**Hand-over after the visit to the school-supplies catalogue**

The customer sells to schools and makers and wants a small desktop robot arm with exchangeable tools, delivered with a pen tool. They expect 1,500 a year.

**What it does**
- It draws on a 200 x 120 mm field on the table at 250 mm/s and comes back to a point within 0.05 mm.
- With other tools it carries 500 g out to 350 mm from its turning axis. It turns through at least 180 degrees.
- The tool stays upright wherever the arm goes.
- Pupils change tools without a screwdriver. A tool gets 12 V, up to 2 A, and signals.
- Pupils teach it by pushing it along a path by hand.
- It holds ordinary pens of 7 to 12 mm.

**Where it lives**
- Classrooms: dust, curious fingers, up to six hours a school day. Nobody may reach the moving parts of the drives.
- It must stand loose on a table while drawing. For lifting it may be screwed down; the schools' bench plates have M4 threads 126 x 110 mm apart.
- Foot no larger than 160 x 145 mm, body no wider than 220 mm, and parked, without its tool, under a 360 mm shelf. A pupil carries it, so 2.47 kg at most with the pen tool.
- Supply is the schools' 12 V, 72 W adapter with a 5.5 x 2.1 mm barrel plug. Computers connect by USB-C.

**Money and our shop**
- Catalogue price is about €900, so it may cost us €350 to make.
- We are a precision machine shop. There is €100,000 for all tooling, and two fitters build every arm, so parts must go together as made, without measuring and matching.

# The design

**1. What the arm must hold up**

I plan with estimated masses: upper arm group 0.38 kg, forearm group 0.22, wrist 0.095, pen tool 0.07, payload 0.5. The links are 150 mm each. The tool never tilts, and a forearm driven from the yoke keeps its angle while the upper arm moves. Each drive then only raises and lowers what hangs on its own link:
- Shoulder, upper arm nearly level: (0.885 + 0.19) kg x 9.81 x 0.15 m = 1.6 N m.
- Elbow: (0.665 + 0.11) x 9.81 x 0.15 = 1.1 N m.
- Base: about 0.12 kg m² brought to 95 deg/s in 0.2 s needs 1.0 N m.

**2. Keeping the motors off the arm**

A motor at the elbow is the simplest layout. Its 280 g would add 0.28 x 9.81 x 0.15 = 0.4 N m at the shoulder and put motor leads on the arm. Instead both arm motors sit on the turning yoke, one outside each cheek, and the elbow is driven from there. The price is a body 197 mm wide.

A push rod inside the 32 mm arm could have a crank of about 11 mm. The elbow works through 115 degrees, so at the ends the rod's lever falls to 11 x sin 32.5° = 6 mm. A 3 mm pitch belt on two 26-tooth pulleys keeps 12.4 mm everywhere. It carries 1.1 / 0.0124 = 89 N and is set to about 120 N a span by a roller. It lies inside the arm, away from fingers.

**3. An upright tool without a fourth motor**

A wrist motor would add mass at the worst place. Two levelling links do the job: one from yoke to elbow plates, one from the plates to the wrist, with pivots 37.5 mm off the joint axes. Payload and pen tool, 101 mm ahead of the wrist, make about 0.6 N m. At the worst angle the front link's lever is 21.5 mm, so it carries 28 N. Flanged ball bearings, 5 x 8 mm, suit that and the daily hours.

**4. Gears that a pupil can push back**

A worm would lock against the hand. Spur gears can be driven backwards. One pair at 15.6:1 with a 13-tooth pinion of module 0.6 needs a 121 mm wheel, and the cheek is 62 mm high. Two stages (15:37 and 13:82) fit.

| Axis | Motor | Ratio | Peak | At drawing speed | At full speed | Needed |
|---|---|---|---|---|---|---|
| Base | 0.28 N m | 9 | 2.4 N m | 1.7 | about 1.0 | 1.0 |
| Shoulder | 0.42 N m | 15.6 | 6.0 N m | 4.2 | about 2.4 | 1.6 |
| Elbow | 0.42 N m | 15.6 | 6.0 N m | 4.2 | about 2.4 | 1.1 |

With the payload, the base has no torque to spare at full speed and must ramp up more slowly there.

The last wheel of each axis is split, and two springs push its thin half against the pinion's other flank. The play closes itself, up to 0.35 N m on the arm's axes and 0.6 N m at the base, so the fitters adjust no centre distances. The arm's main wheels see 6 / 0.0246 = 244 N at the teeth and are case-hardened steel; their thin halves carry only the springs' force and are aluminium. The base wheel sees 2.4 / 0.036 = 67 N and is hard-anodised 7075.

Steppers in a standard size, spur gears and magnetic angle sensors serve the €350; strain-wave gears would not.

**5. Turning without wearing out the leads**

Two 25 x 37 mm ball bearings carry a hollow spindle. The stretched arm tilts it with 3.3 N m; over 18.5 mm between bearing centres that is 180 N each. The leads run straight up the 14 mm bore and twist. A slip ring would cost more and isn't needed, because a pin in a groove stops the swing at about 110 degrees each way.

**6. Tools that slide on**

Screws are ruled out, and a plain slide would rattle. The tool's tongue has two 45° flanks and a short wedge on its back, so it seats tight in a dovetail in the wrist. A spring latch with a 14° face draws it down: 10 N / tan 14° = 40 N before friction. Five spring contacts meet the tool as it seats.

The pen rides on a slider with 10 mm of lift, pressed down by two light springs, so an uneven table doesn't bend the nib. Two 120° vees take the pens.

**7. Standing loose, or screwed down**

The foot is 159 x 143 mm. With the arm stretched forward, base and yoke hold it down with about 1.35 N m about the front pads. The payload alone pulls with 0.5 x 9.81 x 0.327 = 1.6 N m, so lifting needs the bench screws. Switches at two opposite screws must keep the 12 V from a lifting tool while the arm is loose; the drives stay on, or the arm would drop. This safeguard is missed so far: how the screw heads work the switches, and how their leads reach the board, has to be worked out. Arm and pen tool pull with about 0.85 N m. To the side, where the pads stand 63.5 mm from the axis instead of 66.5, about 1.25 holds. On a foot of 144 x 128 mm, enough for the screws alone, all pads would stand 7.5 mm further in and leave 0.2 N m less to spare. Outside the shell the plate is 3 mm thick instead of 6, which saves about 60 g. The shell's corners have a 22 mm radius, which leaves the four screw heads free from above.

**8. Metal from stock, covers from moulds**

Die-casting the skeleton would take a dozen dies; at some €20,000 each, five use up the tooling money. So it is milled and turned from stock, and the money goes into small moulds for the covers.

- **Milled 6061:** foot, deck, saddle, gear cases and lids, arm halves, links, wrist halves. Pocket corners suit the cutters. The arm is split lengthwise, so each half is open to the tool.
- **Turned:** bearing housing, spindle, pulleys, pins. The housing's two seats are bored in one chucking.
- **Hobbed:** all wheels and pinions, except the base pinion, which comes on its motor.
- **Moulded ABS:** shell, yoke covers, motor caps, socket, pen frame, with 0.5 to 1° of draft. The latch is acetal because it slides.
- **Coiled from wire:** the springs.
- **Bought:** motors, bearings, belt, magnets, screws, dowels, stop button.

**9. Cables**

The main board hangs under the deck, its sockets facing down. The leads of the two arm motors and their sensors pass a clip and the spindle. The five-core tool cable follows the rear link, arches over the elbow and runs inside the forearm, with slack at each joint.

**10. Order of assembly**

1. Bearings into housing; spindle, base wheel, base motor and board onto the deck.
2. Shell, saddle with collar, leads down the spindle, yoke covers.
3. Upper arm closed round pulleys, roller and belt; forearm halves pressed on the elbow pulley; plates, links, wrist and latch.
4. Arm between the cheeks; each gear case slides in with its square shaft, then lid and motor.
5. Set screws from behind, tool cable, motor caps.
6. Leads plugged and clipped from below; foot plate with the rear skirt.
7. Pen tool, built apart, slid onto the wrist.

For service, four screws release the foot plate and give access to the board and plugs.

**11. Check against the brief**

| Target | Verdict |
|---|---|
| Field 200 x 120 mm | Met: the pen reaches the table from 226 to 385 mm; a field from 240 to 360 mm ahead has its far corners at √(360² + 100²) = 374 mm |
| 250 mm/s | Met by the axis speeds: the slowest direction, straight out at the far edge, gives 150 x 3.3 rad/s x 0.65 = 320 mm/s. Torque at speed to be tested |
| 0.05 mm | Missed where the load reverses: 0.06 mm of first-stage play is 0.15 mm at the wrist. Missed at the pen's guide rod too: 0.06 mm of play over 29.5 mm of guide lets the tip, 66 mm below the guide's middle, shift 0.06 x 66 / 29.5 = 0.13 mm either way. Otherwise to be tested. The middle wheels must be split and sprung too, with a force to be worked out and a hole in the lid for a pin that keeps them wound until the motor's pinion is in mesh. The pen's slider needs a spring that presses it sideways against its rod, strong enough for the pen's drag but not to stop its lift |
| 500 g at 350 mm | Met for reach (393 mm) and drive torque, screwed down; the plastic tongue's hold under this load is to be tested. Missed: the switches that bar lifting while the arm is loose |
| 180° swing | Met, 220° |
| Upright tool | Met by the links: their pivots are 150 mm apart, like the arm's joints, and sit 37.5 mm off them at both ends |
| Tool change, 12 V at 2 A, signals | Change without a screwdriver met; five contacts bring power and signals to the wrist, the full 2 A to be tested |
| Teaching by hand | Push force to be tested; one sensor count is 0.23 mm at the end of a link |
| Pens 7 to 12 mm | Met; above about 11.6 mm a pen rests on the edges of the fixed jaw's mouth, not in its vee |
| Gears and belt out of reach | Met for gears and belt; all are enclosed. Missed at the levelling links, which move in the open and can pinch a finger; side guards must close their gaps. The gap between rear link and upper arm alone changes between 8 and 18 mm as the arm leans, so the guards' shape has to be worked out, clear of the turning elbow plates |
| Dust, six hours a day | To be tested |
| Stands loose while drawing | Met at rest by the estimated masses, but with only 0.5 N m to spare forward and under 0.4 sideways, where about a newton of downward push at the pen tips it. The wide foot gives 2.8 x 9.81 x 0.0075 = 0.2 N m of that; 0.33 kg off the yoke, some 72 mm inside the pads, would take as much away. To be tested in motion, with the lighter yoke and the side guards made |
| Bench threads | Met, 126 x 110 mm |
| Foot, width, parked height | Met: 159 x 143, 197 and 324 mm |
| 2.47 kg | Missed: about 2.8 kg by estimate; the excess is in the yoke's drives. The gear cases must lose weight, at some cost in stability; which of their walls can go has to be worked out. With their lids they weigh only 0.26 kg in all, so what remains, with the side guards added, is a question to the customer |
| 12 V, 72 W, barrel plug, USB-C | Connections met; draw under load to be tested |
| €350 and €100,000 | Not costed; that must be done before release. Milled stock, spur gears and small moulds serve them, but sixteen moulded pieces leave only about €6,000 for each mould |
| Two fitters, no matching | Dowels, pilots and sprung wheels serve it, but the belt's tension is set by hand and the angle sensors are calibrated at the end; time to be tested, and from it worked out whether two fitters can build 1,500 a year |

Trade-offs I accept:
- There are no brakes, so the arm sinks when switched off. Two relays on the main board short the arm motors' windings when power goes, so that the arm sinks slowly, to be tested with the 500 g. The arm has no stop button of its own; one comes in the box on a short lead of ours, between the schools' adapter and the arm.
- A full motor step at the base moves the pen 1.4 mm at full reach, so fine lines depend on microsteps.
- The base motor's shaft has no outer bearing. This one stays open: the wheel loads the shaft with at least 1.0 / 0.036 = 28 N when the payload is swung and 67 N at peak, some 16 mm from the motor's face. If that is above the maker's radial limit, the motor must get a longer shaft, and the deck a bearing for its end.
- An error of 0.2 mm in a tongue's thickness moves the tool about 0.36 mm up or down.

The model that follows doesn't have the switches at the bench screws, the side guards, the sprung middle wheels, the side spring at the pen's slider or the lighter gear cases. Next:
1. Draw and test what protects hands and prevents tipping.
2. Take the play out of the first gear stage and the pen's guide, and check the base motor's shaft load.
3. Cost the arm and its tooling.
4. Weigh a lighter yoke, check it against tipping and ask the customer.

All hold up its release, the last until the customer answers.

design.py (build123d, millimetres) builds the pieces and their assembly, and ends with product, the parts list, where each made piece names the folder of its shop programs. Its other words: bodies: what moves as one, the first standing still; joins: how the copies of a body hold; joints: a tree, each at 0 in the pose drawn; after: joints that move first; holds_by: the pair that keeps a setting, or hand, or load; stops: copies that meet at the end of a range; loops: pins that close a linkage; couples: gears, screws, belts and cables; springs: their two ends; cables: drawn only; order: each copy with the way it comes from, and how far; show: about six seconds of the product at work; comes_out: pulls right out; prop: only held or worked on; yearly: how many are made in a year; spec: the ratings, loads, sizes and flows of such a product; drives: what moves each axis; tools: tool points with their payload; tolerances: datums, sizes and fits that matter, by piece. Part 1 of 4:

FILE: design.py
"""A three-axis desktop arm with parallel links, here with its pen module."""
import functools
import math

from build123d import *


# ---- axes and pose
LINK = 150
SHOULDER_X, SHOULDER_Z = 10.5, 128
LEAN, DIP = 35, 70  # upper arm from upright, forearm below level
FAN_R, FRONT_ANGLE, REAR_ANGLE = 37.5, 50, 140
SWING, SHOULDER_RANGE, ELBOW_RANGE = 110, (0, 85), (-10, 95)  # the controller also keeps the angle inside the elbow between 25 and 140 degrees


def polar(r, angle, x=0.0, y=0.0):
    return x + r * math.cos(math.radians(angle)), y + r * math.sin(math.radians(angle))


def both(x, y):
    return [(x, y), (x, -y)]


FRONT_PIVOT, REAR_PIVOT = polar(FAN_R, FRONT_ANGLE), polar(FAN_R, REAR_ANGLE)

# ---- shop sizes
DRAFT, LEAST_DRAFT, WALL, LEAD, PRESS, JOURNAL, PLAY = 1, 0.6, 2, 0.3, 0.02, 0.01, 0.2
PITCH = {2: 0.4, 2.5: 0.45, 3: 0.5, 4: 0.7}
CLEAR = {2: 2.4, 2.5: 2.9, 3: 3.4, 4: 4.5}
CAP_HEAD = {2: 3.8, 2.5: 4.5, 3: 5.5, 4: 7}
SUNK_HEAD = {2.5: 5.6, 3: 6.72, 4: 8.96}
TAPPING_D, TAPPING_PILOT = 2.2, 1.7
DOWEL, TIGHT, SLIP = 3, 3 - PRESS, 3 + PRESS
BEARINGS = {"6805": (25, 37, 7), "6800": (10, 19, 5), "6702": (15, 21, 4), "6701": (12, 18, 4), "688": (8, 16, 5), "685": (5, 11, 5), "MR105": (5, 10, 4), "MF85": (5, 8, 2.5)}
FLANGE_D, FLANGE_T = 9.2, 0.6  # MF85
SEATS = {size: outside - JOURNAL for size, (_, outside, _) in BEARINGS.items()}  # N7
MAGNET_D, MAGNET_H, RING_MAGNET = 6, 2.5, (18, 23, 9)  # all are magnetised across their diameter
MOTOR_SIDE, MOTOR_CORNERS, MOTOR_HOLES, MOTOR_PILOT, MOTOR_SHAFT = 42.3, 50, 31, 22, 5  # NEMA 17
MOTOR_FLAT, MOTOR_FLAT_L, BOND_GAP = 4.5, 5, 0.03  # the arm motors' D-cut shaft drives its pinion; retaining compound fills the gap and holds it along the shaft
MOTOR_EYE = 9  # the opening in the rear end bell, through which an anvil backs the shaft while it is pushed through a bearing
MOTOR_SCREWS = [(x * MOTOR_HOLES / 2, y * MOTOR_HOLES / 2) for x in (-1, 1) for y in (-1, 1)]

# ---- gears as (module, teeth, shift, thinning)
BASE_PINION, BASE_WHEEL = (0.5, 16, 0.3, 0.03), (0.5, 144, -0.3, 0.03)  # 9 : 1
MOTOR_PINION, MIDDLE_WHEEL, MIDDLE_PINION, OUTPUT_WHEEL = (0.5, 15, 0.3, 0.03), (0.5, 37, -0.3, 0.03), (0.6, 13, 0.3, 0.03), (0.6, 82, -0.3, 0.03)  # 15.6 : 1
# The last wheel of each axis is split. Its thin half is wound two teeth on against two springs before it meshes, and closes the play up to 0.35 N m (base: 0.6)
SPLIT_T, SPLIT_GAP, OUTPUT_HUB, BASE_HUB, OUTPUT_SPRING_R, BASE_SPRING_R, SPRING_POCKET, SPRING_PIN_L = 1.5, 0.05, 14.5, 27.5, 14.5, 24, 3.3, 5
OUTPUT_HOLES, BASE_WHEEL_HOLES = [(d, [polar(r, side * a + k) for k in (0, 180) for side in (-1, 1)]) for d, r, a in ((11, 15.6, 24), (16, 23, 28))]

# ---- the elbow's belt, 381-3GT, 12 wide, on two pulleys of 26 teeth inside the upper arm
BELT_W, BELT_BACK, PULLEY_TEETH, PULLEY_D, GROOVE_DEPTH, GROOVE_W = 12, 1.3, 26, 24.07, 1.14, (2.3, 1.5)
BELT_ROOM, PULLEY_HUB, PULLEY_HEX, ELBOW_BORE = 6.4, 16.6, 13, 8
PULLEY_ROOM = 0.1  # in the drive pulley's square, toward its set screw, which clamps the shaft on the opposite flat and so on the axis
ELBOW_BEARING_Z, ELBOW_SEAT, ELBOW_RELIEF, ELBOW_BOSS = 5.5, 9.995, 10.2, 9  # the two MR105 lie inboard of the ends that the fork is pressed on, in light seats
ROLLER_D, ROLLER_FLANGE, ROLLER_Z, ROLLER_Y, ROLLER_WAY, AXLE_L = 13, 15, 7, -3.2, (-6.8, 0), 24  # set to 120 N in each span


def centres(a, b):
    return a[0] * (a[1] + b[1]) / 2


def tip_d(gear):
    return gear[0] * (gear[1] + 2 + 2 * gear[2])


# ---- base; heights are from the floor
BASE_X = -5
FOOT_L, FOOT_W, FOOT_R, FOOT_LOW, FOOT_RIM, FOOT_TOP = 159, 143, 16.5, 0.5, 3.5, 6.5  # the corners are round about the bench screws, 126 x 110 apart
PAD_D, PAD_H, PADS = 12, 1.5, [(BASE_X + side * x, y) for side in (-1, 1) for x, y in both(71.5, 42) + both(50, 63.5)]
FOOT_POCKET = [(-64, -39), (-55, -39), (-55, -48), (-43, -48), (-43, -39), (-5, -39), (-5, -51), (29, -51), (29, -39), (54, -39), (54, -22), (45, -22), (45, -6), (55, -6), (55, 35), (41, 35), (41, 51), (-5, 51), (-5, 39), (-43, 39), (-43, 48), (-55, 48), (-55, 39), (-64, 39)]
FOOT_WEB, CORNER = 1.5, 4.2
SHELL_L, SHELL_W, SHELL_R, SHELL_TOP, ROOF, ROOF_HOLE = 130, 112, 22, 75, 2.6, 70
PANEL_T, PANEL_RIM = 0.5, 1.5
SKIRT_TOP, SKIRT_NOSE, SKIRT_KNEE, SKIRT_WALL = 22.5, 8, -2, 2.6
SKIRT_SCREWS, PORT_HALF, PORT_TOP = both(-14, 48), 33, 50
BUTTON_X, BUTTON_D, BUTTON_HOLE = -55, 14, 12
POSTS, POST_H, DECK_T = both(-36, 46) + [(36, -46), (52, -14)], 55, 5
DECK_LOW = FOOT_TOP + POST_H
DECK_TOP = DECK_LOW + DECK_T
SHELL_SCREWS = both(-20, 44) + both(46, 28)
DECK_REAR = [(-42, 51.5, 5), (-42, 40.5, 4.2), (-62.5, 40.5, 4), (-62.5, 31.5, 4), (-35.5, 31.5, 8)]
DECK_OUTLINE = [(56.5, -51.5, 18), (56.5, 51.5, 18), *DECK_REAR, *[(x, -y, r) for x, y, r in DECK_REAR[::-1]]]
DECK_WINDOWS = [(-8.5, -42, 10, 11), (18.5, -42, 22, 11), (23, 42, 22, 11), (37.5, -14, 9, 14), (38, 12, 14, 14)]
MOTOR_ANGLE, BASE_MOTOR_FACE, BASE_MOTOR_L, MOTOR_PLATE_T = 42.5, 42, 34, 4
BASE_MOTOR = polar(centres(BASE_PINION, BASE_WHEEL), MOTOR_ANGLE)
MOTOR_PADS, MOTOR_DOWELS, MOTOR_PAD_W, WASHER_T = [(3, 45), (49, 0)], [(-3, 45), (48.5, -6)], 7.6, 0.8  # the dowels fix the centre distance
LOW_BEARING, HIGH_BEARING, HOUSING_SCREWS = 64.5, 83, [polar(25, a) for a in (0, 90, 180, 270)]
HOUSING_D, SPIGOT_PLAY, SPIGOT_END = 41, 0.03, LOW_BEARING + PLAY  # the housing holds both bearings in one bore, and its spigot centres it in the deck
WHEEL_LOW, WHEEL_TOP, WHEEL_SEAT, KEY_Z, NUT_H, NUT_THREAD = 54.5, 60.5, 22, 59.5, 6, 20
BASE_SPLIT = WHEEL_LOW + SPLIT_T + 2 * SPLIT_GAP
STOP_D, STOP_R, STOP_ANGLE, STOP_GROOVE = 4, 30, 180, 3  # the pin stands on a spoke of the wheel
SPINDLE_END, SPINDLE_BORE, SPINDLE_MOUTH, FLANGE_TOP = 34.5, 14, 15.5, 96
FLANGE_SCREWS, FLANGE_DOWEL = [polar(15, a) for a in (-105, -35, 35, 105)], (15.5, 0)
BOARD_POSTS, BOARD_POST_H, BOARD_T = both(-58, 36) + [(-24, 36), (2, -43.5), (40, -36)], 25, 1.6  # the board hangs from the deck, its sockets toward the foot plate
BOARD_Z = DECK_LOW - BOARD_POST_H - BOARD_T
BOARD_DOWELS, BOARD_DOWEL_HOLES, BOARD_DOWEL_L = [(-20, -36), (39, -27)], (3.05, 3.3), 32  # the first fixes the base's sensor along the ring; the second, with play for their pitch, keeps the board from turning
LOOM_ANGLE, LOOM_CLIP, LOOM_D, LOOM_BEND, LOOM_POST_H, CLIP_T, CLIP_W = 15, (-18, -9), 8, 11, 15, 1, 9  # the clip that holds the leads under the spindle
LOOM_POST, LOOM_Z = polar(LOOM_CLIP[0], LOOM_ANGLE, *polar(LOOM_CLIP[1], LOOM_ANGLE + 90)), BOARD_Z - LOOM_POST_H - CLIP_T - LOOM_D / 2
BOARD_OUTLINE = [(-67, -40, 6), (-2.5, -40, 1.5), (-2.5, -47.5, 3), (6.5, -47.5, 3), (6.5, -40, 1.5), (44, -40, 2), (44, -17, 2), (-10.5, -17, 1.5), (-10.5, -10, 3), (-13.2, -6, 3), (-13.2, 15, 2), (-4, 15, 2), (-4, 40, 2), (-67, 40, 6)]
JACK_Y, PORT_Y, USB_Y = -24, -7, (10, 24)
SENSOR_OUTLINE, SENSOR_HOLES, SENSOR_T = (-6, 19, 9), both(11, 6.2), 1
SENSOR_PLUG, BASE_SENSOR = 16, (-16.2, 0)  # the base's sensor lies on the main board, beside the ring magnet
SOCKETS = {"base motor": (27, -21), "shoulder motor": (-9, -21), "elbow motor": (9, -21), "shoulder encoder": (-23, -2), "elbow encoder": (-23, 7), "tool": (-23, 19), "switch": (-47, -35)}

# ---- turret; in a cheek y runs up from the shoulder axis and z outward from the middle plane
COLLAR_D, COLLAR_LOW, COLLAR_TOP = 78, 75.6, 94
COLLAR_SCREWS, COLLAR_SEAT = [polar(25.5, a) for a in (0, 120, 240)], 91
YOKE_L, YOKE_H, YOKE_R, SLOT, YOKE_OUT, SLOT_FLOOR, YOKE_WALL, BEVEL = 91, 62, 17, 17, 49.5, -18.5, 2.2, 2
FLOOR_SCREW, NECK_LOW, NECK_WALL = (23, 11), COLLAR_TOP + 0.2 - SHOULDER_Z, 1.6
MIDDLE_X = SHOULDER_X - centres(MIDDLE_PINION, OUTPUT_WHEEL)
MOTOR_X = MIDDLE_X + centres(MOTOR_PINION, MIDDLE_WHEEL)
CASE_IN, CASE_FLOOR, CASE_OUT, LID_OUT, SENSOR_FACE, MOTOR_FACE, ARM_MOTOR_L = 19, 25, 37, 43.5, 45, 56.5, 40
CASE_OUTLINE = [(38.5, -28.5, 10), (38.5, 28.5, 10), (-22, 28.5, 3), (-25, 20, 6), (-25, 12, 4.2), (-30.5, 6, 6), (-30.5, -6, 6), (-25, -12, 4.2), (-25, -20, 6), (-22, -28.5, 3)]
TIE = (SHOULDER_X + REAR_PIVOT[0], REAR_PIVOT[1])
CASE_BOLTS, CASE_DOWELS, LID_SCREWS = both(*TIE) + both(28, TIE[1]), both(-10.5, TIE[1]), both(33.5, 17)
LID_BOSS, MAGNET_Z, MAGNET_SEAT = 34.5, 39.8, 0.5  # the magnet stands clear of the steel of shaft and bearing
WHEEL_IN, WHEEL_OUT, MIDDLE_IN, MIDDLE_OUT, SQUARE, SQUARE_IN, SQUARE_OUT, SQUARE_PLAY = 25.7, 31.7, 32.5, 36.5, 7, 2.4, 14.7, 0.03
OUTPUT_SPLIT, STEADY_Z, MOTOR_PLUG = WHEEL_OUT - SPLIT_T - 2 * SPLIT_GAP, CASE_OUT + 0.5, (7, 16, 11)  # a bearing steadies the motor's shaft behind its pinion
STEADY_LIP = STEADY_Z + BEARINGS["685"][2] + PLAY  # that bearing floats in the lid and on the shaft, between the pinion and this lip
SADDLE_TOP, SADDLE_LEDGE, SADDLE_X = SHOULDER_Z + SLOT_FLOOR - WALL, 99.5, (-23, 32)
CAP_IN, CAP_FLANGE, CAP_STEP, CAP_END, CAP_WIDE, CAP_SIDE, CAP_WALL, CAP_BLEND = 48.5, 50.3, 70, 98.6, 52.5, 47.4, 1.6, 1.2
CAP_SCREWS = both(MOTOR_X, 26.6)
BULGE_X, BULGE_W, BULGE_KNEE, BULGE_FOOT, BULGE_DROP, BULGE_END = 29.5, 21, 75, 83, 3.2, 94.5
VENT_PITCH, VENT_W, VENT_L = 5.4, 1.2, 6

# ---- links; x runs along each from its first pivot, y up from it and z outward from the middle plane
ARM_HALF, HUB_R, HEAD_Z, ARM_Z, ARM_FLOOR, ARM_WALL, ARM_COVER_T = 16, 17.5, 11, 14.5, 13, 1.6, 1.5
PEDESTAL_KNEE, PEDESTAL_TIP, FRONT_HOLE = 101, 126, (75, 10)  # the front holes hold the screws that tension the belt
ARM_SCREWS, ARM_DOWELS, ARM_PEGS = [(27, 3), (110, 4)], [(54, -10), (95, -10)], [(42, 0), (88, 0)]
ARM_DOWEL_DEPTH, DOWEL_SLOT = 5.5, 4  # the first dowel locates the halves; the second only clocks them, in a slot along their pitch
HUB_SCREW_ANGLE, HUB_SCREW_Z, PULLEY_SCREW_Z, HUB_BEARING_Z, HUB_FACE = 90 + LEAN, 10.7, 8.4, 10.5, 6.9  # set screws, reached from behind between the cheeks
FORK_R, FORK_IN, FORK_OUT, FORE_Z, FORE_H, FORE_SLOPE, RAMP = 15, 11.5, 16.5, 10, 12, 7.6, (38, 62)
BUMP, SCALLOP_R, FORE_SCREWS = (15, 19.2), 6.5, (21, 75)
FORE_DOWEL, FORE_DOWEL_D, CABLE_HALF = 27, 2.5, 4.2
BEVEL_FROM, BEVEL_TO, BEVEL_FOOT = 121, 4, FORE_Z - 2.5
PIN_D, PIN_SHOULDER, RING_D, KNUCKLE_R, KNUCKLE_Z, LINK_Z = 5, 6, 6.4, 5.3, 6, 11
FAN_IN, FAN_OUT, FAN_HUB, FAN_BOSS, FAN_CROWN, FAN_RIM, FAN_RECESS, FAN_BLEND = 17, 20.5, 10, 5, (-3, 35.9), 2.5, 1, 1
GUIDE_X, GUIDE_T, GUIDE_FOOT, GUIDE_TOP, GUIDE_HALF, TUBE_D = -5, 6, (29, 31.5), 44, 11, 4
REAR_FRONT, REAR_BACK, REAR_KNEE, CHANNEL, CLIPS, CLIP_Y = -3, 7.5, 125, (9, 127), (14, 64, 114), 1.5
CABLE_PADS, CABLE_PAD_D, CABLE_PAD_H = (19, 117), 10, 8  # they hold the tool cable against the strip, off the milled edges
SLOT_PITCH, SLOT_L, SLOT_W, SLOT_Z = 18, 15, 2.6, 8
FRONT_KNEE, FRONT_T, FRONT_COVER_T, FRONT_SCREWS = (35, 14), 7, 1.8, (-95, -25)
FRONT_TILT = math.degrees(math.atan2(FRONT_KNEE[1], LINK - FRONT_KNEE[0]))

# ---- wrist and pen module; x forward and y up from the lower wrist pivot
WRIST_Z, WRIST_IN, WRIST_HIDDEN, WRIST_BOSS, WRIST_TOP, WRIST_LOW = 16, 11.5, 13.8, 18, 29, -13
SOCKET_REAR, SOCKET_FRONT, SOCKET_WALL, SOCKET_SILL, WINDOW_CORNER = -5, 62, 1.8, -8, (42.5, 4)
WRIST_SCREW, LATCH_AT, LATCH_SIZE, LATCH_OUT, LATCH_TRAVEL = (35, 23.5), (36, 13.5), (7.2, 4.8), 19, 3
LATCH_TAKE_UP, FINGER_LEAD, CATCH_NOSE = 3, 40, 0.5
LATCH_EDGE, LATCH_END, LATCH_WEDGE, LATCH_LEAD, LATCH_SEAT, FINGER_X, CATCH_Z, CATCH_WAY = -1.5, -7.5, 14, 25, -13, 49.3, 4, 4.4
SEAT_Y, SEAT_Z, SOCKET_BOSS, TUNNEL, WRIST_PAD = (0.5, WRIST_TOP), 12.5, 1.6, (-5.3, 1.7), (8, 6)
BLOCK_X, SOCKET_SCREW, CONTACT_X, CONTACT_Y, CONTACT_SCREW, CONTACT_PITCH = (31, 44), (37.5, 8), (44.5, 59.4), -6, (55, 9.5), 2.54
PLUG_Z, PLUG_FRONT, PLUG_TOP, PLUG_HOOK, PLUG_WALL, PLUG_SCREWS = 15, 74, 39.5, (47, 57), 1.6, [(60, 34.5), (66.8, -6)]
TONGUE_X, TONGUE_LOW, TONGUE_Z, TONGUE_WEDGE, NECK_Z, DOVETAIL = 48, -1.5, 9, 30, 6, 2.5  # a short wedge on the tongue's back drives its two 45 degree flanks into those of the bracket
WEDGE_Y = (16.5, 23.5)  # 0.2 of error in the tongue's thickness moves the tool 0.36 up or down
FRAME_FRONT, FRAME_BACK_T, SHELF_T, FRAME_SEAM, GUIDE_ROD, RODS = 91, 4, 6.5, 17.5, 4, both(84.5, 10)
GUIDE_BORE, GUIDE_SLOT, RELIEVED_BORE, BUSH_PRESS = 4.06, (4.08, 4.6), 4.5, 0.03  # the first rod guides; the second only keeps the slider from turning, in a slot along their pitch
SLIDER_X, SLIDER_LOW, SLIDER_TOP, SLIDER_BORE = (79, 90.5), WRIST_LOW + SHELF_T, 23, 7
PEN_X, PEN_D, PEN_TOP, PEN_TIP, JAW_H, JAW_HALF, JAW_FACE, BAR_X = 101, 9.6, 79.5, -58, 9, 12, 100, (103.5, 108.5)  # for pens of 7 to 12
JAW_SCREW, THUMB_Y = (4, 6.5), 8.5
VEE = PEN_D / 2 / math.cos(math.radians(30))  # from the pen's middle to the root of a 120 degree vee
LUG_LEVELS = ((WRIST_LOW + 2, WRIST_LOW + 5), (PLUG_TOP - 5, PLUG_TOP - 2))
THUMB_Z = SLIDER_LOW + JAW_H / 2
PEN_LIFT = PLUG_TOP - SHELF_T - SLIDER_TOP

# ---- turned pieces as (diameter, z)
RING_SEAT = RING_MAGNET[0] - 0.05
SPINDLE_OUTSIDE = [(17, SPINDLE_END), (RING_SEAT, SPINDLE_END + 0.5), (RING_SEAT, SPINDLE_END + RING_MAGNET[2]), (18.7, SPINDLE_END + RING_MAGNET[2]), (18.7, 47.3),
                   (NUT_THREAD, 48), (NUT_THREAD, 54), (18.4, 54), (18.4, 56), (WHEEL_SEAT - 1, 56), (WHEEL_SEAT - PRESS, 56.5), (WHEEL_SEAT - PRESS, 65),
                   (24, 65), (25, 65.5), (25, 90), (27, 90), (27, 92), (40, 92), (40, FLANGE_TOP), (20, FLANGE_TOP), (20, 97.5), (19, 98)]
BASE_SPLIT_WHEEL, OUTPUT_SPLIT_WHEEL = (BASE_WHEEL, BASE_HUB, BASE_SPRING_R, BASE_WHEEL_HOLES), (OUTPUT_WHEEL, OUTPUT_HUB, OUTPUT_SPRING_R, OUTPUT_HOLES)
SPIGOT_D = HOUSING_D - SPIGOT_PLAY
HOUSING_OUTSIDE = [(SPIGOT_D - 2 * LEAD, SPIGOT_END), (SPIGOT_D, SPIGOT_END + LEAD), (SPIGOT_D, DECK_TOP), (58, DECK_TOP), (58, DECK_TOP + 3), (HOUSING_D, DECK_TOP + 3), (HOUSING_D, 91), (HOUSING_D - 1, 91.5)]
HOUSING_INSIDE = [(38, SPIGOT_END), (SEATS["6805"], SPIGOT_END + 0.5), (SEATS["6805"], 90), (33, 90), (33, 91.5)]
BASE_WHEEL_OUTSIDE = [(BASE_HUB - 0.05, WHEEL_LOW), (BASE_HUB - 0.05, BASE_SPLIT), (tip_d(BASE_WHEEL), BASE_SPLIT), (tip_d(BASE_WHEEL), WHEEL_TOP), (28.5, WHEEL_TOP), (28.5, LOW_BEARING)]
BASE_WHEEL_INSIDE = [(WHEEL_SEAT + 1, WHEEL_LOW), (WHEEL_SEAT, WHEEL_LOW + 0.5), (WHEEL_SEAT, LOW_BEARING - 0.5), (WHEEL_SEAT + 1, LOW_BEARING)]
OUTPUT_SEAT, OUTPUT_PRESS, MIDDLE_SEAT = 12, 0.025, 6
OUTPUT_OUTSIDE = [(6.6, SQUARE_IN), (9.6, SQUARE_IN + 1.5), (9.6, SQUARE_OUT), (10 + JOURNAL, SQUARE_OUT + 0.5), (10 + JOURNAL, CASE_FLOOR), (OUTPUT_SEAT - 0.6, CASE_FLOOR), (OUTPUT_SEAT + OUTPUT_PRESS, CASE_FLOOR + LEAD), (OUTPUT_SEAT + OUTPUT_PRESS, WHEEL_OUT),
                  (17, WHEEL_OUT), (17, WHEEL_OUT + 2), (10, WHEEL_OUT + 2), (10, LID_BOSS), (8, LID_BOSS), (8, MAGNET_Z + MAGNET_SEAT - LEAD), (8 - 2 * LEAD, MAGNET_Z + MAGNET_SEAT)]
OUTPUT_WHEEL_OUTSIDE = [(tip_d(OUTPUT_WHEEL), WHEEL_IN), (tip_d(OUTPUT_WHEEL), OUTPUT_SPLIT), (OUTPUT_HUB - 0.05, OUTPUT_SPLIT), (OUTPUT_HUB - 0.05, WHEEL_OUT)]
PINION_OUTSIDE = [(4.4, CASE_IN + 1), (5, CASE_IN + 1 + LEAD), (5, CASE_FLOOR), (6.5, CASE_FLOOR), (6.5, CASE_FLOOR + 0.5), (tip_d(MIDDLE_PINION), CASE_FLOOR + 0.5), (tip_d(MIDDLE_PINION), MIDDLE_IN),
                  (MIDDLE_SEAT + PRESS, MIDDLE_IN), (MIDDLE_SEAT + PRESS, CASE_OUT - LEAD), (MIDDLE_SEAT - 0.4, CASE_OUT), (5, CASE_OUT), (5, CASE_OUT + 5 - LEAD), (4.4, CASE_OUT + 5)]
PIN_THREAD, TIE_THREAD = 7, 8.5  # 1.5 pitches or more past the tips of the pivot screws, and of the longer tie bolts
PINS = {"link": (FAN_OUT - 2, 3.5, PIN_THREAD), "wrist": (WRIST_BOSS - 2, 3.5, TIE_THREAD),
        "elbow": (FAN_OUT - 2, ELBOW_BEARING_Z, PIN_THREAD), "hand": (WRIST_HIDDEN - 2, KNUCKLE_Z - 2.5, PIN_THREAD)}  # half length, half shoulder, thread
PULLEY_JOURNAL = BEARINGS["6702"][0]
DRIVE_PULLEY_OUTSIDE = [(PULLEY_D, -BELT_ROOM), (PULLEY_D, BELT_ROOM), (PULLEY_HUB, BELT_ROOM), (PULLEY_HUB, HUB_BEARING_Z), (PULLEY_JOURNAL, HUB_BEARING_Z), (PULLEY_JOURNAL, ARM_Z - LEAD), (PULLEY_JOURNAL - 2 * LEAD, ARM_Z)]
DRIVE_PULLEY_INSIDE = [(SEATS["6701"] + 2 * LEAD, -BELT_ROOM), (SEATS["6701"], LEAD - BELT_ROOM), (SEATS["6701"], -SQUARE_IN), (15.5, -SQUARE_IN), (15.5, 0.5 - SQUARE_IN), (SQUARE + PULLEY_ROOM + 0.2, 0.5 - SQUARE_IN), (SQUARE + PULLEY_ROOM + 0.2, ARM_Z)]
ELBOW_PULLEY_HUB = [(PULLEY_D, BELT_ROOM - PLAY), (PULLEY_HUB, BELT_ROOM - PLAY), (PULLEY_HUB, BELT_ROOM), (PULLEY_JOURNAL, BELT_ROOM)]
ELBOW_PULLEY_OUTSIDE = [(PULLEY_HEX - 0.4, -FORK_OUT), (PULLEY_HEX + PRESS, 0.5 - FORK_OUT), (PULLEY_HEX + PRESS, -FORK_IN), (PULLEY_JOURNAL, -FORK_IN), *[(d, -z) for d, z in ELBOW_PULLEY_HUB[::-1]],
                        *ELBOW_PULLEY_HUB, (PULLEY_JOURNAL, FORK_OUT - 1), (PULLEY_HEX - 0.4, FORK_OUT)]
ELBOW_PULLEY_SEAT = [(ELBOW_BORE, ELBOW_BEARING_Z), (ELBOW_SEAT, ELBOW_BEARING_Z), (ELBOW_SEAT, ELBOW_BEARING_Z + 4), (ELBOW_RELIEF, ELBOW_BEARING_Z + 4 + LEAD), (ELBOW_RELIEF, FORK_OUT - LEAD), (ELBOW_RELIEF + 2 * LEAD, FORK_OUT)]
ROLLER_END = [(ROLLER_D, BELT_W / 2 + PLAY), (ROLLER_FLANGE, BELT_W / 2 + PLAY), (ROLLER_FLANGE, ROLLER_Z)]
ROLLER_SEAT = [(ELBOW_BORE, ROLLER_Z - 4), (SEATS["MR105"], ROLLER_Z - 4), (SEATS["MR105"], ROLLER_Z - LEAD), (SEATS["MR105"] + 2 * LEAD, ROLLER_Z)]
TIE_D, TIE_END = 6.5, CASE_IN + 3.5
ROD_COLLAR, GUIDE_ROD_L, ROD_HOLE = 17, 45, GUIDE_ROD - 0.04
ROD_LOW = (WRIST_LOW + PLUG_TOP - GUIDE_ROD_L) / 2
THUMB_OUTSIDE = [(2.2, -14), (3, -13.6), (3, -1.2), (2.2, -1.2), (2.2, 0), (5.5, 0), (5.5, 5), (9.9, 5), (10.5, 5.3), (10.5, 7.7), (9.9, 8)]
SLEEVES = {"inner": (25.1, 28.5, HIGH_BEARING - LOW_BEARING - 7), "outer": (33, 36.9, HIGH_BEARING - LOW_BEARING - 7), "tie": (5.05, TIE_D - 0.04, TIE_END - KNUCKLE_Z),
           "slider": (GUIDE_BORE, SLIDER_BORE + BUSH_PRESS, 4), "relieved": (RELIEVED_BORE, SLIDER_BORE + BUSH_PRESS, 4), "spring": (GUIDE_ROD - PRESS, 6, 1.5)}  # bore, outside, length
LATCH_SPRING, PEN_SPRING, WHEEL_SPRING = (3, 0.5, 19, 25), (5.6, 0.35, 18.5, 24), (3, 0.5, 8, 10.2)  # outside, wire, fitted, free


# ================================================================ features
def level(z):
    return Plane.XY.offset(z)


def outline(*corners):
    """A face through corners (x, y) or (x, y, radius)."""
    points, runs = [Vector(*c[:2]) for c in corners], []
    for k, corner in enumerate(corners):
        p, r = points[k], corner[2] if len(corner) > 2 else 0
        a, b = (points[k - 1] - p).normalized(), (points[(k + 1) % len(points)] - p).normalized()
        half = math.radians(a.get_angle(b)) / 2
        runs.append([p + a * r / math.tan(half), p + (a + b).normalized() * (r / math.sin(half) - r), p + b * r / math.tan(half)] if r else [p])
    edges = []
    for run, following in zip(runs, runs[1:] + runs[:1]):
        edges += [Edge.make_three_point_arc(*run)] if len(run) > 1 else []
        edges += [Edge.make_line(run[-1], following[0])] if (run[-1] - following[0]).length > 1e-5 else []
    face = Face(Wire(edges))
    return face if face.normal_at().Z > 0 else -face


def oblong(x0, x1, y0, y1, r=0.0):
    return outline((x0, y0, r), (x1, y0, r), (x1, y1, r), (x0, y1, r))


def centred(length, width, r, x=0.0, y=0.0):
    return oblong(x - length / 2, x + length / 2, y - width / 2, y + width / 2, r)


def disc(d, x=0.0, y=0.0):
    return Face(Wire.make_circle(d / 2, Plane((x, y, 0))))


def prism(face, z0, z1, draft=0.0, on=Plane.XY):
    """The face, true to size at z0, drawn to z1; with a draft it narrows on the way."""
    face = Pos(0, 0, z0) * face.faces()[0]
    face = face if face.normal_at().Z * (z1 - z0) > 0 else -face
    way = Vector(0, 0, z1 - z0)
    return on.location * (Solid.extrude_taper(face, way, draft) if draft else Solid.extrude(face, way))


def pad(face, z0, z1, draft=0.0, on=Plane.XY):
    add(prism(face, z0, z1, draft, on))


def pocket(face, z0, z1, draft=0.0, on=Plane.XY):
    add(prism(face, z0, z1, draft, on), mode=Mode.SUBTRACT)


def rounded(solid, r):
    """The solid with the edges of its top face rounded."""
    return solid.fillet(r, solid.edges().group_by(Axis.Z)[-1])


def eased(plan, r):
    """A pocket's plan, its corners rounded to the cutter."""
    return Face(plan.face().outer_wire().offset_2d(-r).offset_2d(r), plan.face().inner_wires())


def section(outside, inside=None):
    """Half the section of a round piece, from (diameter, z)."""
    back = inside[::-1] if inside else [(0, outside[-1][1]), (0, outside[0][1])]
    return Face(Wire.make_polygon([(d / 2, 0, z) for d, z in dict.fromkeys([*outside, *back])]))


def holes(spots, *steps, on=Plane.XY):
    """Round holes along z, each through the steps (diameter, z)."""
    tool = Solid.revolve(section(steps), 360, Axis.Z)
    add([on.location * Pos(*spot) * tool for spot in spots], mode=Mode.SUBTRACT)


def seat(d, mouth, floor):
    """The steps of a bore with its lead-in."""
    return (d + 2 * LEAD, mouth), (d, mouth + math.copysign(LEAD, floor - mouth)), (d, floor)


def point(d, z, way):
    return (d, z), (0, z + way * d / 2 * math.tan(math.radians(20)))


def tapped(d, mouth, end):
    """The steps of a blind thread: the core hole runs on two and a half pitches."""
    way, core = math.copysign(1, end - mouth), round(d - PITCH[d], 2)
    return (d, mouth), (d, end), (core, end), *point(core, end + way * 2.5 * PITCH[d], way)


def reamed(d, mouth, end):
    way, pilot = math.copysign(1, end - mouth), round(d - 0.2, 1)
    return *seat(d, mouth, end), (pilot, end), *point(pilot, end + way * 0.6, way)


def sunk(d, face, end, bore=None):
    bore = bore or CLEAR[d]
    return (SUNK_HEAD[d], face), (bore, face + math.copysign((SUNK_HEAD[d] - bore) / 2, end - face)), (bore, end)


def slope(height, angle=DRAFT):
    return abs(height) * math.tan(math.radians(angle))


def cone(d, z0, z1, angle=DRAFT):
    """The steps of a moulded hole, d wide at z0 and opening toward z1."""
    return (d, z0), (d + 2 * slope(z1 - z0, angle), z1)


def teeth(gear):
    """An involute wheel's outline, with a tooth on +x."""
    module, count, shift, thinning = gear
    pitch, angle = module * count / 2, math.radians(20)
    base, tip, root = pitch * math.cos(angle), tip_d(gear) / 2, pitch - module * (1.25 - shift)
    involute = lambda a: math.tan(a) - a
    half = lambda r: math.degrees((module * (math.pi / 2 + 2 * shift * math.tan(angle)) - thinning) / (2 * pitch) + involute(angle) - involute(math.acos(min(base / r, 1))))
    flank = [root, (max(root, base) + tip) / 2 - 0.1 * module, tip]
    edges = []
    for k in range(count):
        turn = 360 * k / count
        up, down = ([polar(r, turn + way * half(r)) for r in flank] for way in (-1, 1))
        edges += [Edge.make_three_point_arc(*up), Edge.make_line(up[2], down[2]), Edge.make_three_point_arc(*down[::-1]), Edge.make_line(down[0], polar(root, turn + 360 / count - half(root)))]
    return Face(Wire(edges))


def cut_teeth(gear, z0, z1):
    pocket(Face(disc(tip_d(gear) + 1).outer_wire(), [teeth(gear).outer_wire()]), z0, z1)


def spring_pockets(r, face, way):
    """Two pockets in a split wheel's thick half. The thin half's pin stands in the middle of each, and the spring lies on either side of it."""
    end = DOWEL / 2 + WHEEL_SPRING[2]
    with BuildSketch(level(face)) as s, Locations((0, r), (0, -r)):
        Rectangle(2 * end - 1, SPRING_POCKET + LEAD)
        with Locations((end - SPRING_POCKET / 2, 0), (SPRING_POCKET / 2 - end, 0)):
            SlotOverall(2 * SPRING_POCKET, SPRING_POCKET, rotation=90)
    extrude(s.sketch, way * SPRING_POCKET, mode=Mode.SUBTRACT)


def light_holes(pattern, z0, z1):
    holes(pattern[1], (pattern[0], z0), (pattern[0], z1))


def two_ended(end):
    """The steps of a round piece whose ends are alike."""
    return [(d, -z) for d, z in end[::-1]] + end


def radial(angle):
    """A plane whose z runs outward at that angle, and whose y is the piece's z."""
    return Plane((0, 0, 0), (*polar(1, angle + 90), 0), (*polar(1, angle), 0))


def mirrored(part):
    return part.mirror(Plane.XY)


ACROSS = Plane.YZ  # its z runs along x
UPWARD = Plane((0, 0, 0), (1, 0, 0), (0, 1, 0))  # its z runs along y, its y along -z
ALONG_SOCKET = Plane((SOCKET_FRONT, WRIST_TOP, 0), (*polar(1, -LEAST_DRAFT), 0), (*polar(1, 90 - LEAST_DRAFT), 0))  # likewise, up the socket's front


# ================================================================ base
def make_foot_plate():
    with BuildPart() as p:
        with BuildSketch(level(FOOT_LOW)), Locations((BASE_X, 0)):
            RectangleRounded(FOOT_L, FOOT_W, FOOT_R)
        extrude(amount=FOOT_RIM - FOOT_LOW)
        pad(shell_plan(-1), FOOT_RIM, FOOT_TOP)  # full thickness only under the shell
        corners = [(BASE_X + x * (FOOT_L / 2 - FOOT_R), y * (FOOT_W / 2 - FOOT_R)) for x in (-1, 1) for y in (-1, 1)]
        holes(corners, (CLEAR[4], FOOT_RIM), (CLEAR[4], FOOT_LOW))
        with BuildSketch(level(FOOT_TOP)):  # a pocket that saves weight
            add(outline(*[(x, y, CORNER) for x, y in FOOT_POCKET]))
        extrude(amount=FOOT_LOW + FOOT_WEB - FOOT_TOP, mode=Mode.SUBTRACT)
        holes(PADS, (PAD_D + 1, FOOT_LOW), (PAD_D + 1, PAD_H))
        holes(POSTS, *sunk(4, FOOT_LOW, FOOT_TOP))  # the plate goes on last, and comes off for the plugs and the board
        holes(SKIRT_SCREWS, (3, FOOT_TOP), (3, FOOT_LOW))
    return p.part


def shell_plan(inset=0.0):
    return centred(SHELL_L - 2 * inset, SHELL_W - 2 * inset, SHELL_R - inset, BASE_X)


def skirt_room(gap=0.0):
    """What the shell leaves open for the skirt: the low step and the panel of the sockets."""
    rear = BASE_X - SHELL_L / 2 - 5
    step = outline((rear, FOOT_TOP - 2), (SKIRT_NOSE + 1.2 - gap, FOOT_TOP - 2), (SKIRT_KNEE - gap, SKIRT_TOP - gap, 9), (rear, SKIRT_TOP - gap))
    half = PORT_HALF - gap
    panel = outline((-half, FOOT_TOP - 2), (half, FOOT_TOP - 2), (half - 1.5, PORT_TOP - gap, 4), (1.5 - half, PORT_TOP - gap, 4))
    return prism(step, -SHELL_W, SHELL_W, on=Plane.XZ) + prism(panel, rear, rear + 12, on=ACROSS)


def make_base_shell():
    with BuildPart() as p:
        pad(shell_plan(), FOOT_TOP, SHELL_TOP, DRAFT)
        fillet(p.edges().group_by(Axis.Z)[-1], 1)
        add(rounded(prism(shell_plan(WALL), FOOT_TOP, SHELL_TOP - ROOF, DRAFT), WALL / 4), mode=Mode.SUBTRACT)
        pocket(shell_plan(slope(SHELL_TOP - FOOT_TOP) + PANEL_RIM), SHELL_TOP, SHELL_TOP - PANEL_T)
        add(skirt_room(), mode=Mode.SUBTRACT)
        for x, y in SHELL_SCREWS:  # wells under the panel
            pad(disc(10, x, y), SHELL_TOP - ROOF, DECK_TOP, DRAFT)
        holes(SHELL_SCREWS, (CLEAR[3], DECK_TOP), (CLEAR[3], DECK_TOP + WALL), *cone(6.2, DECK_TOP + WALL, SHELL_TOP))
        holes([(0, 0)], *cone(ROOF_HOLE, SHELL_TOP - ROOF, SHELL_TOP))
        holes([(BUTTON_X, 0)], *cone(BUTTON_HOLE + 0.3, SHELL_TOP - ROOF, SHELL_TOP))
    return p.part


def make_top_panel():
    with BuildPart() as p:
        with BuildSketch():
            add(shell_plan(slope(SHELL_TOP - FOOT_TOP) + PANEL_RIM + PLAY))
            Circle(ROOF_HOLE / 2 + 1, mode=Mode.SUBTRACT)
            with Locations((BUTTON_X, 0)):
                Circle(BUTTON_D / 2 + 0.5, mode=Mode.SUBTRACT)
        extrude(amount=PANEL_T)
    return p.part


def skirt_ports():
    """Mouths for the 5.5 mm barrel plug, the 12-pin plug and two USB-C plugs."""
    top = BOARD_Z + BOARD_T
    return [disc(9, JACK_Y, top + 6.5), centred(16, 8, 1, PORT_Y, top + 3), *(centred(12.4, 6.6, 2.5, y, top + 1.6) for y in USB_Y)]


def make_rear_skirt():
    with BuildPart() as p:
        pad(shell_plan(PLAY), FOOT_TOP, PORT_TOP + 2, DRAFT)
        pocket(shell_plan(PLAY + SKIRT_WALL - slope(PORT_TOP + 2 - FOOT_TOP, LEAST_DRAFT)), PORT_TOP + 2, FOOT_TOP, LEAST_DRAFT)
        add(skirt_room(PLAY), mode=Mode.INTERSECT)
        for x, y in SKIRT_SCREWS:  # lugs
            pad(centred(10, 11, 2, x, y + math.copysign(1.5, y)), FOOT_TOP, FOOT_TOP + WALL, DRAFT)
        holes(SKIRT_SCREWS, *cone(CLEAR[3], FOOT_TOP, FOOT_TOP + WALL))
        for port in skirt_ports():
            pocket(port, BASE_X - SHELL_L / 2, BASE_X - SHELL_L / 2 + 5, DRAFT, ACROSS)
    return p.part


def make_frame_deck():
    with BuildPart() as p:
        with BuildSketch(level(DECK_LOW)):
            add(outline(*DECK_OUTLINE))
            add([centred(length, width, CORNER, x, y) for x, y, length, width in DECK_WINDOWS], mode=Mode.SUBTRACT)
            add(disc(12, *BASE_MOTOR), mode=Mode.SUBTRACT)
        extrude(amount=DECK_T)
        with BuildSketch(level(DECK_LOW)):  # groove for the stop pin
            with BuildLine() as way:
                CenterArc((0, 0), STOP_R, STOP_ANGLE - SWING, 2 * SWING)
            SlotArc(way.line.edge(), STOP_D + 1)
        extrude(amount=STOP_GROOVE, mode=Mode.SUBTRACT)
        holes([(0, 0)], *seat(HOUSING_D, DECK_TOP, LOW_BEARING), (33, LOW_BEARING), (33, DECK_LOW))
        holes(POSTS + MOTOR_PADS, (4, DECK_TOP), (4, DECK_LOW))
        holes(SHELL_SCREWS + HOUSING_SCREWS + BOARD_POSTS, (3, DECK_TOP), (3, DECK_LOW))
        holes(MOTOR_DOWELS + BOARD_DOWELS, *seat(TIGHT, DECK_LOW, DECK_TOP))
    return p.part


def make_motor_plate():
    x, y = BASE_MOTOR
    top = BASE_MOTOR_FACE + MOTOR_PLATE_T
    with BuildPart() as p:
        with BuildSketch(level(BASE_MOTOR_FACE)):
            add(outline((-7.5, 50, 4.5), (-7.5, 39, 4.5), (9.5, 32, 6), (9.5, 7, 4.5), (36, 7, 6), (44, -1, 6), (44, -10.2, 4), (54, -10.2, 5), (54, 30, 20), (49.5, 47.5, 5), (36, 50, 20)))
        extrude(amount=MOTOR_PLATE_T)
        with BuildSketch(level(top)):
            for screw_at, dowel_at in zip(MOTOR_PADS, MOTOR_DOWELS):
                SlotCenterPoint((Vector(screw_at) + Vector(dowel_at)) / 2, dowel_at, MOTOR_PAD_W)
        extrude(amount=DECK_LOW - top)
        holes(MOTOR_PADS, (CLEAR[4], DECK_LOW), (CLEAR[4], BASE_MOTOR_FACE))
        holes(MOTOR_DOWELS, *reamed(SLIP, DECK_LOW, DECK_LOW - 5))
        holes([BASE_MOTOR], *seat(MOTOR_PILOT, BASE_MOTOR_FACE, top))
        holes([(x + a, y + b) for a, b in MOTOR_SCREWS], (CLEAR[3], top), (CLEAR[3], BASE_MOTOR_FACE))
    return p.part


def make_bearing_housing():
    with BuildPart() as p:
        revolve(section(HOUSING_OUTSIDE, HOUSING_INSIDE), Axis.Z)
        holes(HOUSING_SCREWS, (CLEAR[3], DECK_TOP + 3), (CLEAR[3], DECK_TOP))
    return p.part


def make_spindle():
    top = SPINDLE_OUTSIDE[-1][1]
    with BuildPart() as p:
        revolve(section(SPINDLE_OUTSIDE), Axis.Z)
        mouth = (SPINDLE_MOUTH - SPINDLE_BORE) / 2  # the leads run straight through, and twist about the axis
        holes([(0, 0)], (SPINDLE_MOUTH, top), (SPINDLE_BORE, top - mouth), (SPINDLE_BORE, SPINDLE_END + mouth), (SPINDLE_MOUTH, SPINDLE_END))
        holes([(0, KEY_Z)], (TIGHT, 0), (TIGHT, 12), on=ACROSS)
        holes(FLANGE_SCREWS, (3, FLANGE_TOP), (3, FLANGE_TOP - 4))
        holes([FLANGE_DOWEL], (TIGHT, FLANGE_TOP), (TIGHT, FLANGE_TOP - 4))
    return p.part


def base_wheel_blank():
    with BuildPart() as p:
        revolve(section(BASE_WHEEL_OUTSIDE, BASE_WHEEL_INSIDE), Axis.Z)
        spring_pockets(BASE_SPRING_R, BASE_SPLIT, 1)
    return p.part


def make_base_wheel():
    with BuildPart() as p:
        add(base_wheel_blank())
        pocket(oblong(0, WHEEL_SEAT / 2 + 1.6, -DOWEL / 2, DOWEL / 2), WHEEL_LOW, LOW_BEARING)
        holes([polar(STOP_R, STOP_ANGLE)], (STOP_D - PRESS, WHEEL_TOP), (STOP_D - PRESS, BASE_SPLIT))
        light_holes(BASE_WHEEL_HOLES, BASE_SPLIT, WHEEL_TOP)
        cut_teeth(BASE_WHEEL, BASE_SPLIT, WHEEL_TOP)
    return p.part

def make_split_wheel(gear, hub, spring_r, pattern):
    with BuildPart() as p:
        pad(disc(tip_d(gear)), 0, SPLIT_T)
        holes([(0, 0)], (hub, 0), (hub, SPLIT_T))
        holes(both(0, spring_r), (TIGHT, 0), (TIGHT, SPLIT_T))
        light_holes(pattern, 0, SPLIT_T)
        cut_teeth(gear, 0, SPLIT_T)
    return p.part


def sleeve_lines(kind):
    bore, outside, length = SLEEVES[kind]
    lead = LEAD * (outside - bore > 1.8 and length > 2)
    return [(outside - 2 * lead, 0), (outside, lead), (outside, length - lead), (outside - 2 * lead, length)], [(bore, 0), (bore, length)]


def make_sleeve(kind):
    with BuildPart() as p:
        revolve(section(*sleeve_lines(kind)), Axis.Z)
    return p.part


def make_main_board():
    with BuildPart() as p:
        pad(outline(*BOARD_OUTLINE), 0, BOARD_T)
        holes([*BOARD_POSTS, LOOM_POST], (3.2, 0), (3.2, BOARD_T))
        for at, d in zip(BOARD_DOWELS, BOARD_DOWEL_HOLES):
            holes([at], (d, 0), (d, BOARD_T))
    return p.part


def sensor_corners():
    rear, front, half = SENSOR_OUTLINE
    return [(rear, -half, 2), (front, -half, 2), (front, half, 2), (rear, half, 2)]


def make_encoder_board():
    with BuildPart() as p:
        pad(outline(*sensor_corners()), 0, SENSOR_T)
        holes(SENSOR_HOLES, (2.2, 0), (2.2, SENSOR_T))
    return p.part


# ================================================================ turret
def make_collar():
    with BuildPart() as p:
        pad(disc(COLLAR_D + 0.4), COLLAR_LOW, COLLAR_TOP, LEAST_DRAFT)
        add(rounded(prism(disc(COLLAR_D + 0.4 - 2 * WALL), COLLAR_LOW, COLLAR_TOP - WALL, LEAST_DRAFT), WALL / 4), mode=Mode.SUBTRACT)
        for x, y in COLLAR_SCREWS:
            pad(disc(7, x, y), COLLAR_TOP - 1, FLANGE_TOP, DRAFT)
            pad(disc(7, x, y), COLLAR_TOP - 1, COLLAR_SEAT, DRAFT)
        holes(COLLAR_SCREWS, *cone(CLEAR[3], FLANGE_TOP, COLLAR_SEAT))
        holes([(0, 0)], *cone(41.5, COLLAR_TOP, COLLAR_TOP - WALL))
    return p.part


def make_saddle():
    bolt_z = SHOULDER_Z - TIE[1]
    with BuildPart() as p:
        pad(disc(60), FLANGE_TOP, SADDLE_LEDGE)
        pad(oblong(*SADDLE_X, -CASE_IN, CASE_IN, 1.5), FLANGE_TOP, SADDLE_TOP)
        with BuildSketch(level(SADDLE_LEDGE)):  # cable way
            Circle(SPINDLE_BORE / 2 + 1)
            add(oblong(-30, 0, -SPINDLE_BORE / 2, SPINDLE_BORE / 2))
        extrude(amount=SADDLE_TOP - SADDLE_LEDGE, mode=Mode.SUBTRACT)
        holes([(0, 0)], *seat(20, FLANGE_TOP, FLANGE_TOP + 2.3), (SPINDLE_BORE + 2, FLANGE_TOP + 2.3), (SPINDLE_BORE + 2, SADDLE_LEDGE))
        holes(FLANGE_SCREWS, (6, SADDLE_TOP), (6, FLANGE_TOP + 6), (CLEAR[3], FLANGE_TOP + 6), (CLEAR[3], FLANGE_TOP))
        holes([FLANGE_DOWEL], *seat(SLIP, FLANGE_TOP, SADDLE_TOP))
        holes(COLLAR_SCREWS, (3, FLANGE_TOP), (3, SADDLE_TOP))
        holes(both(*FLOOR_SCREW), (3, FLANGE_TOP), (3, SADDLE_TOP))
        for side in (-1, 1):
            holes([(x, bolt_z) for x, y in CASE_BOLTS if y < 0], *tapped(3, side * CASE_IN, side * (CASE_IN - 7)), on=Plane.XZ)
            holes([(CASE_DOWELS[0][0], bolt_z)], *reamed(TIGHT, side * CASE_IN, side * (CASE_IN - 4)), on=Plane.XZ)
    return p.part


def yoke_plan(inset=0.0):
    return centred(YOKE_L - 2 * inset, YOKE_H - 2 * inset, YOKE_R - inset)


def neck(d, low, high):
    return prism(disc(d), low, high, on=UPWARD)


@functools.cache
def yoke_moulding():
    edge, floor = slope(SLOT + BEVEL, LEAST_DRAFT), SLOT_FLOOR - WALL
    with BuildPart() as p:
        pad(yoke_plan(-edge), 0, YOKE_OUT, LEAST_DRAFT)
        fillet(p.edges().group_by(Axis.Z)[-1], 1)
        add(neck(COLLAR_D, NECK_LOW, floor - 2) & prism(oblong(-50, 50, NECK_LOW, 0), 0, 50, LEAST_DRAFT))
        rise = slope(SLOT, LEAST_DRAFT)
        pocket(outline((SLOT_FLOOR - rise, 0), (SLOT_FLOOR, SLOT, 1.5), (40, SLOT), (40, 0)), -60, 60, on=ACROSS)
        rim = prism(oblong(-60, 60, SLOT_FLOOR + 1.5, 40), SLOT, SLOT + BEVEL) - prism(yoke_plan(-0.1), SLOT + BEVEL + 0.1, SLOT - 0.1, 45)
        add(rim, mode=Mode.SUBTRACT)
        pocket(yoke_plan(YOKE_WALL - slope(YOKE_OUT - CASE_IN, LEAST_DRAFT)), YOKE_OUT, CASE_IN, LEAST_DRAFT)
        bridge = yoke_plan(YOKE_WALL - edge) & oblong(-40, 40, -40, floor + slope(CASE_IN, LEAST_DRAFT))
        pocket(bridge, 0, CASE_IN + 0.5, LEAST_DRAFT)
        add(neck(COLLAR_D - 2 * NECK_WALL, NECK_LOW, -YOKE_H / 2 + YOKE_WALL + 1), mode=Mode.SUBTRACT)
        holes([(SHOULDER_X, 0)], (12, SLOT), (12, CASE_IN))
        holes([TIE], (RING_D + 1, SLOT), (RING_D + 1, CASE_IN))
        pocket(oblong(-37, -33, floor - 1, SLOT_FLOOR + 1), 0, CABLE_HALF, DRAFT)  # the tool cable rises here
    return p.part


def make_yoke_cover():
    with BuildPart() as p:
        add(yoke_moulding())
        holes([(FLOOR_SCREW[0], -FLOOR_SCREW[1])], (CLEAR[3], SLOT_FLOOR - WALL - 1), (CLEAR[3], SLOT_FLOOR + 1), on=UPWARD)
    return p.part


def make_far_yoke_cover():
    return mirrored(make_yoke_cover())


def make_gear_case():
    with BuildPart() as p:
        pad(outline(*CASE_OUTLINE), CASE_IN, CASE_OUT)
        with BuildSketch(level(CASE_FLOOR)):
            add([disc(tip_d(OUTPUT_WHEEL) + 1.6, SHOULDER_X), disc(tip_d(MIDDLE_WHEEL) + 1.7, MIDDLE_X)])
        extrude(amount=CASE_OUT - CASE_FLOOR, mode=Mode.SUBTRACT)
        with BuildSketch(level(CASE_FLOOR)) as s:
            add(disc(tip_d(OUTPUT_WHEEL) + 1.6, SHOULDER_X))
            add([disc(25, SHOULDER_X), disc(16, MIDDLE_X)], mode=Mode.SUBTRACT)
            fillet(s.vertices().group_by(Axis.X)[0], 3.2)
        extrude(amount=-4, mode=Mode.SUBTRACT)
        for side in (-1, 1):  # pockets that save weight
            pocket(outline(*[(x, side * y, 3.2) for x, y in ((-23, 12), (-13.9, 12), (-8.5, 20.4), (-23, 20.4))]), CASE_OUT, CASE_IN + WALL)
        holes([(SHOULDER_X, 0)], *seat(SEATS["6800"], CASE_FLOOR, CASE_IN + 1), (15, CASE_IN + 1), (15, CASE_IN))
        holes([(MIDDLE_X, 0)], *seat(SEATS["685"], CASE_FLOOR, CASE_IN + 1), (8.5, CASE_IN + 1), (8.5, CASE_IN))
        holes(CASE_BOLTS, (CLEAR[3], CASE_OUT), (CLEAR[3], CASE_IN))
        holes(both(*TIE), *seat(TIE_D, CASE_IN, TIE_END))
        holes(CASE_DOWELS, *seat(TIGHT, CASE_OUT, CASE_IN))
        holes(CASE_DOWELS, *seat(SLIP, CASE_IN, CASE_IN + 5))  # the case slips over the saddle's dowel
        holes(LID_SCREWS, *tapped(3, CASE_OUT, CASE_OUT - 7))
    return p.part


def make_gear_lid():
    screws = [(MOTOR_X + x, y) for x, y in MOTOR_SCREWS]
    sensor = [(SHOULDER_X + x, y) for x, y in SENSOR_HOLES]
    with BuildPart() as p:
        pad(outline(*CASE_OUTLINE), CASE_OUT, LID_OUT)
        pad(disc(19, SHOULDER_X), LID_BOSS, CASE_OUT)
        for side in (-1, 1):  # rails for the motor, pads for the cap
            rail = [(-19.5, 8, 1), (6, 8, 1), (9, 10.5, 3), (19.5, 10.5, 1), (19.5, 19.5, 4), (11.3, 19.5, 2), (11.3, 13.2, 3.2), (-11.3, 13.2, 3.2), (-11.3, 19.5, 2), (-19.5, 19.5, 4)]
            pad(outline(*[(MOTOR_X + x, side * y, r) for x, y, r in rail]), LID_OUT, MOTOR_FACE)
            pad(centred(5, 4, 1, MOTOR_X, side * 26.5), LID_OUT, CAP_IN)
        with BuildSketch(level(LID_OUT)), Locations(*sensor):
            Circle(2.2)
        extrude(amount=SENSOR_FACE - LID_OUT)
        pocket(oblong(24.5, 37, -12.5, 12.5, 3.2), LID_OUT, CASE_OUT + WALL)  # room for the encoder's plug
        for side in (-1, 1):  # pockets that save weight
            pocket(outline(*[(x, side * y, 3.2) for x, y in ((16, 14), (29, 14), (29, 20.5), (23.5, 20.5), (23.5, 27), (16, 27))]), LID_OUT, CASE_OUT + WALL)
            pocket(centred(21.6, 8, 3.2, MOTOR_X, side * 17.7), LID_OUT, CASE_OUT + WALL)
        holes([(MOTOR_X, 0)], (MOTOR_PILOT + PLAY, MOTOR_FACE), (MOTOR_PILOT + PLAY, MOTOR_FACE - 2.5))
        holes([(MOTOR_X, 0)], *seat(BEARINGS["685"][1], CASE_OUT, STEADY_LIP), (8.5, STEADY_LIP), (8.5, LID_OUT))  # bored with the idler's seat; the bearing in it centres the motor, whose pilot has play
        holes([(SHOULDER_X, 0)], *seat(SEATS["688"], LID_BOSS, LID_BOSS + 5), (13, LID_BOSS + 5), (13, LID_OUT))
        holes([(MIDDLE_X, 0)], *seat(SEATS["685"], CASE_OUT, CASE_OUT + 5), (8.5, CASE_OUT + 5), (8.5, CASE_OUT + 5.5))
        holes(screws, (6, CASE_OUT), (6, MOTOR_FACE - 16), (CLEAR[3], MOTOR_FACE - 16), (CLEAR[3], MOTOR_FACE))
        holes(CASE_BOLTS + LID_SCREWS, (CLEAR[3], CASE_OUT), (CLEAR[3], LID_OUT))
        holes(CASE_DOWELS, *seat(SLIP, CASE_OUT, LID_OUT))
        holes(sensor, *tapped(2, SENSOR_FACE, SENSOR_FACE - 5))
        holes(CAP_SCREWS, *tapped(2, CAP_IN, CAP_IN - 5.5))
    return p.part


def make_output_shaft():  # of non-magnetic steel, for the encoder's magnet in its end
    top = OUTPUT_OUTSIDE[-1][1]
    with BuildPart() as p:
        revolve(section(OUTPUT_OUTSIDE), Axis.Z)
        with BuildSketch(level(SQUARE_IN)):
            Circle(6)
            Rectangle(SQUARE - SQUARE_PLAY, SQUARE - SQUARE_PLAY, mode=Mode.SUBTRACT)
        extrude(amount=SQUARE_OUT - SQUARE_IN, mode=Mode.SUBTRACT)
        holes([(0, 0)], (MAGNET_D + 0.05, top), (MAGNET_D + 0.05, MAGNET_Z))
    return p.part


def wheel_lines(gear, bore, z0, z1):
    return [(tip_d(gear), z0), (tip_d(gear), z1)], [(bore + 2 * LEAD, z0), (bore, z0 + LEAD), (bore, z1 - LEAD), (bore + 2 * LEAD, z1)]


def output_wheel_lines():
    return OUTPUT_WHEEL_OUTSIDE, wheel_lines(OUTPUT_WHEEL, OUTPUT_SEAT, WHEEL_IN, WHEEL_OUT)[1]


def output_wheel_blank():
    with BuildPart() as p:
        revolve(section(*output_wheel_lines()), Axis.Z)
        spring_pockets(OUTPUT_SPRING_R, OUTPUT_SPLIT, -1)
    return p.part


def make_output_wheel():
    with BuildPart() as p:
        add(output_wheel_blank())
        light_holes(OUTPUT_HOLES, WHEEL_IN, OUTPUT_SPLIT)
        cut_teeth(OUTPUT_WHEEL, WHEEL_IN, OUTPUT_SPLIT)
    return p.part


def motor_pinion_lines():
    """The blank, with the broach's pilot hole and a lead-in that reaches past the D."""
    width, pilot, mouth = CASE_OUT - MIDDLE_IN, 3.9, MOTOR_SHAFT + 2 * LEAD
    sink = (mouth - pilot) / 2
    return [(tip_d(MOTOR_PINION), 0), (tip_d(MOTOR_PINION), width)], [(mouth, 0), (pilot, sink), (pilot, width - sink), (mouth, width)]


def d_cut(gap=0.0):
    """The section of a motor's shaft, its flat toward +x."""
    return disc(MOTOR_SHAFT + gap) & oblong(-MOTOR_SHAFT, MOTOR_FLAT + (gap - MOTOR_SHAFT) / 2, -MOTOR_SHAFT, MOTOR_SHAFT)
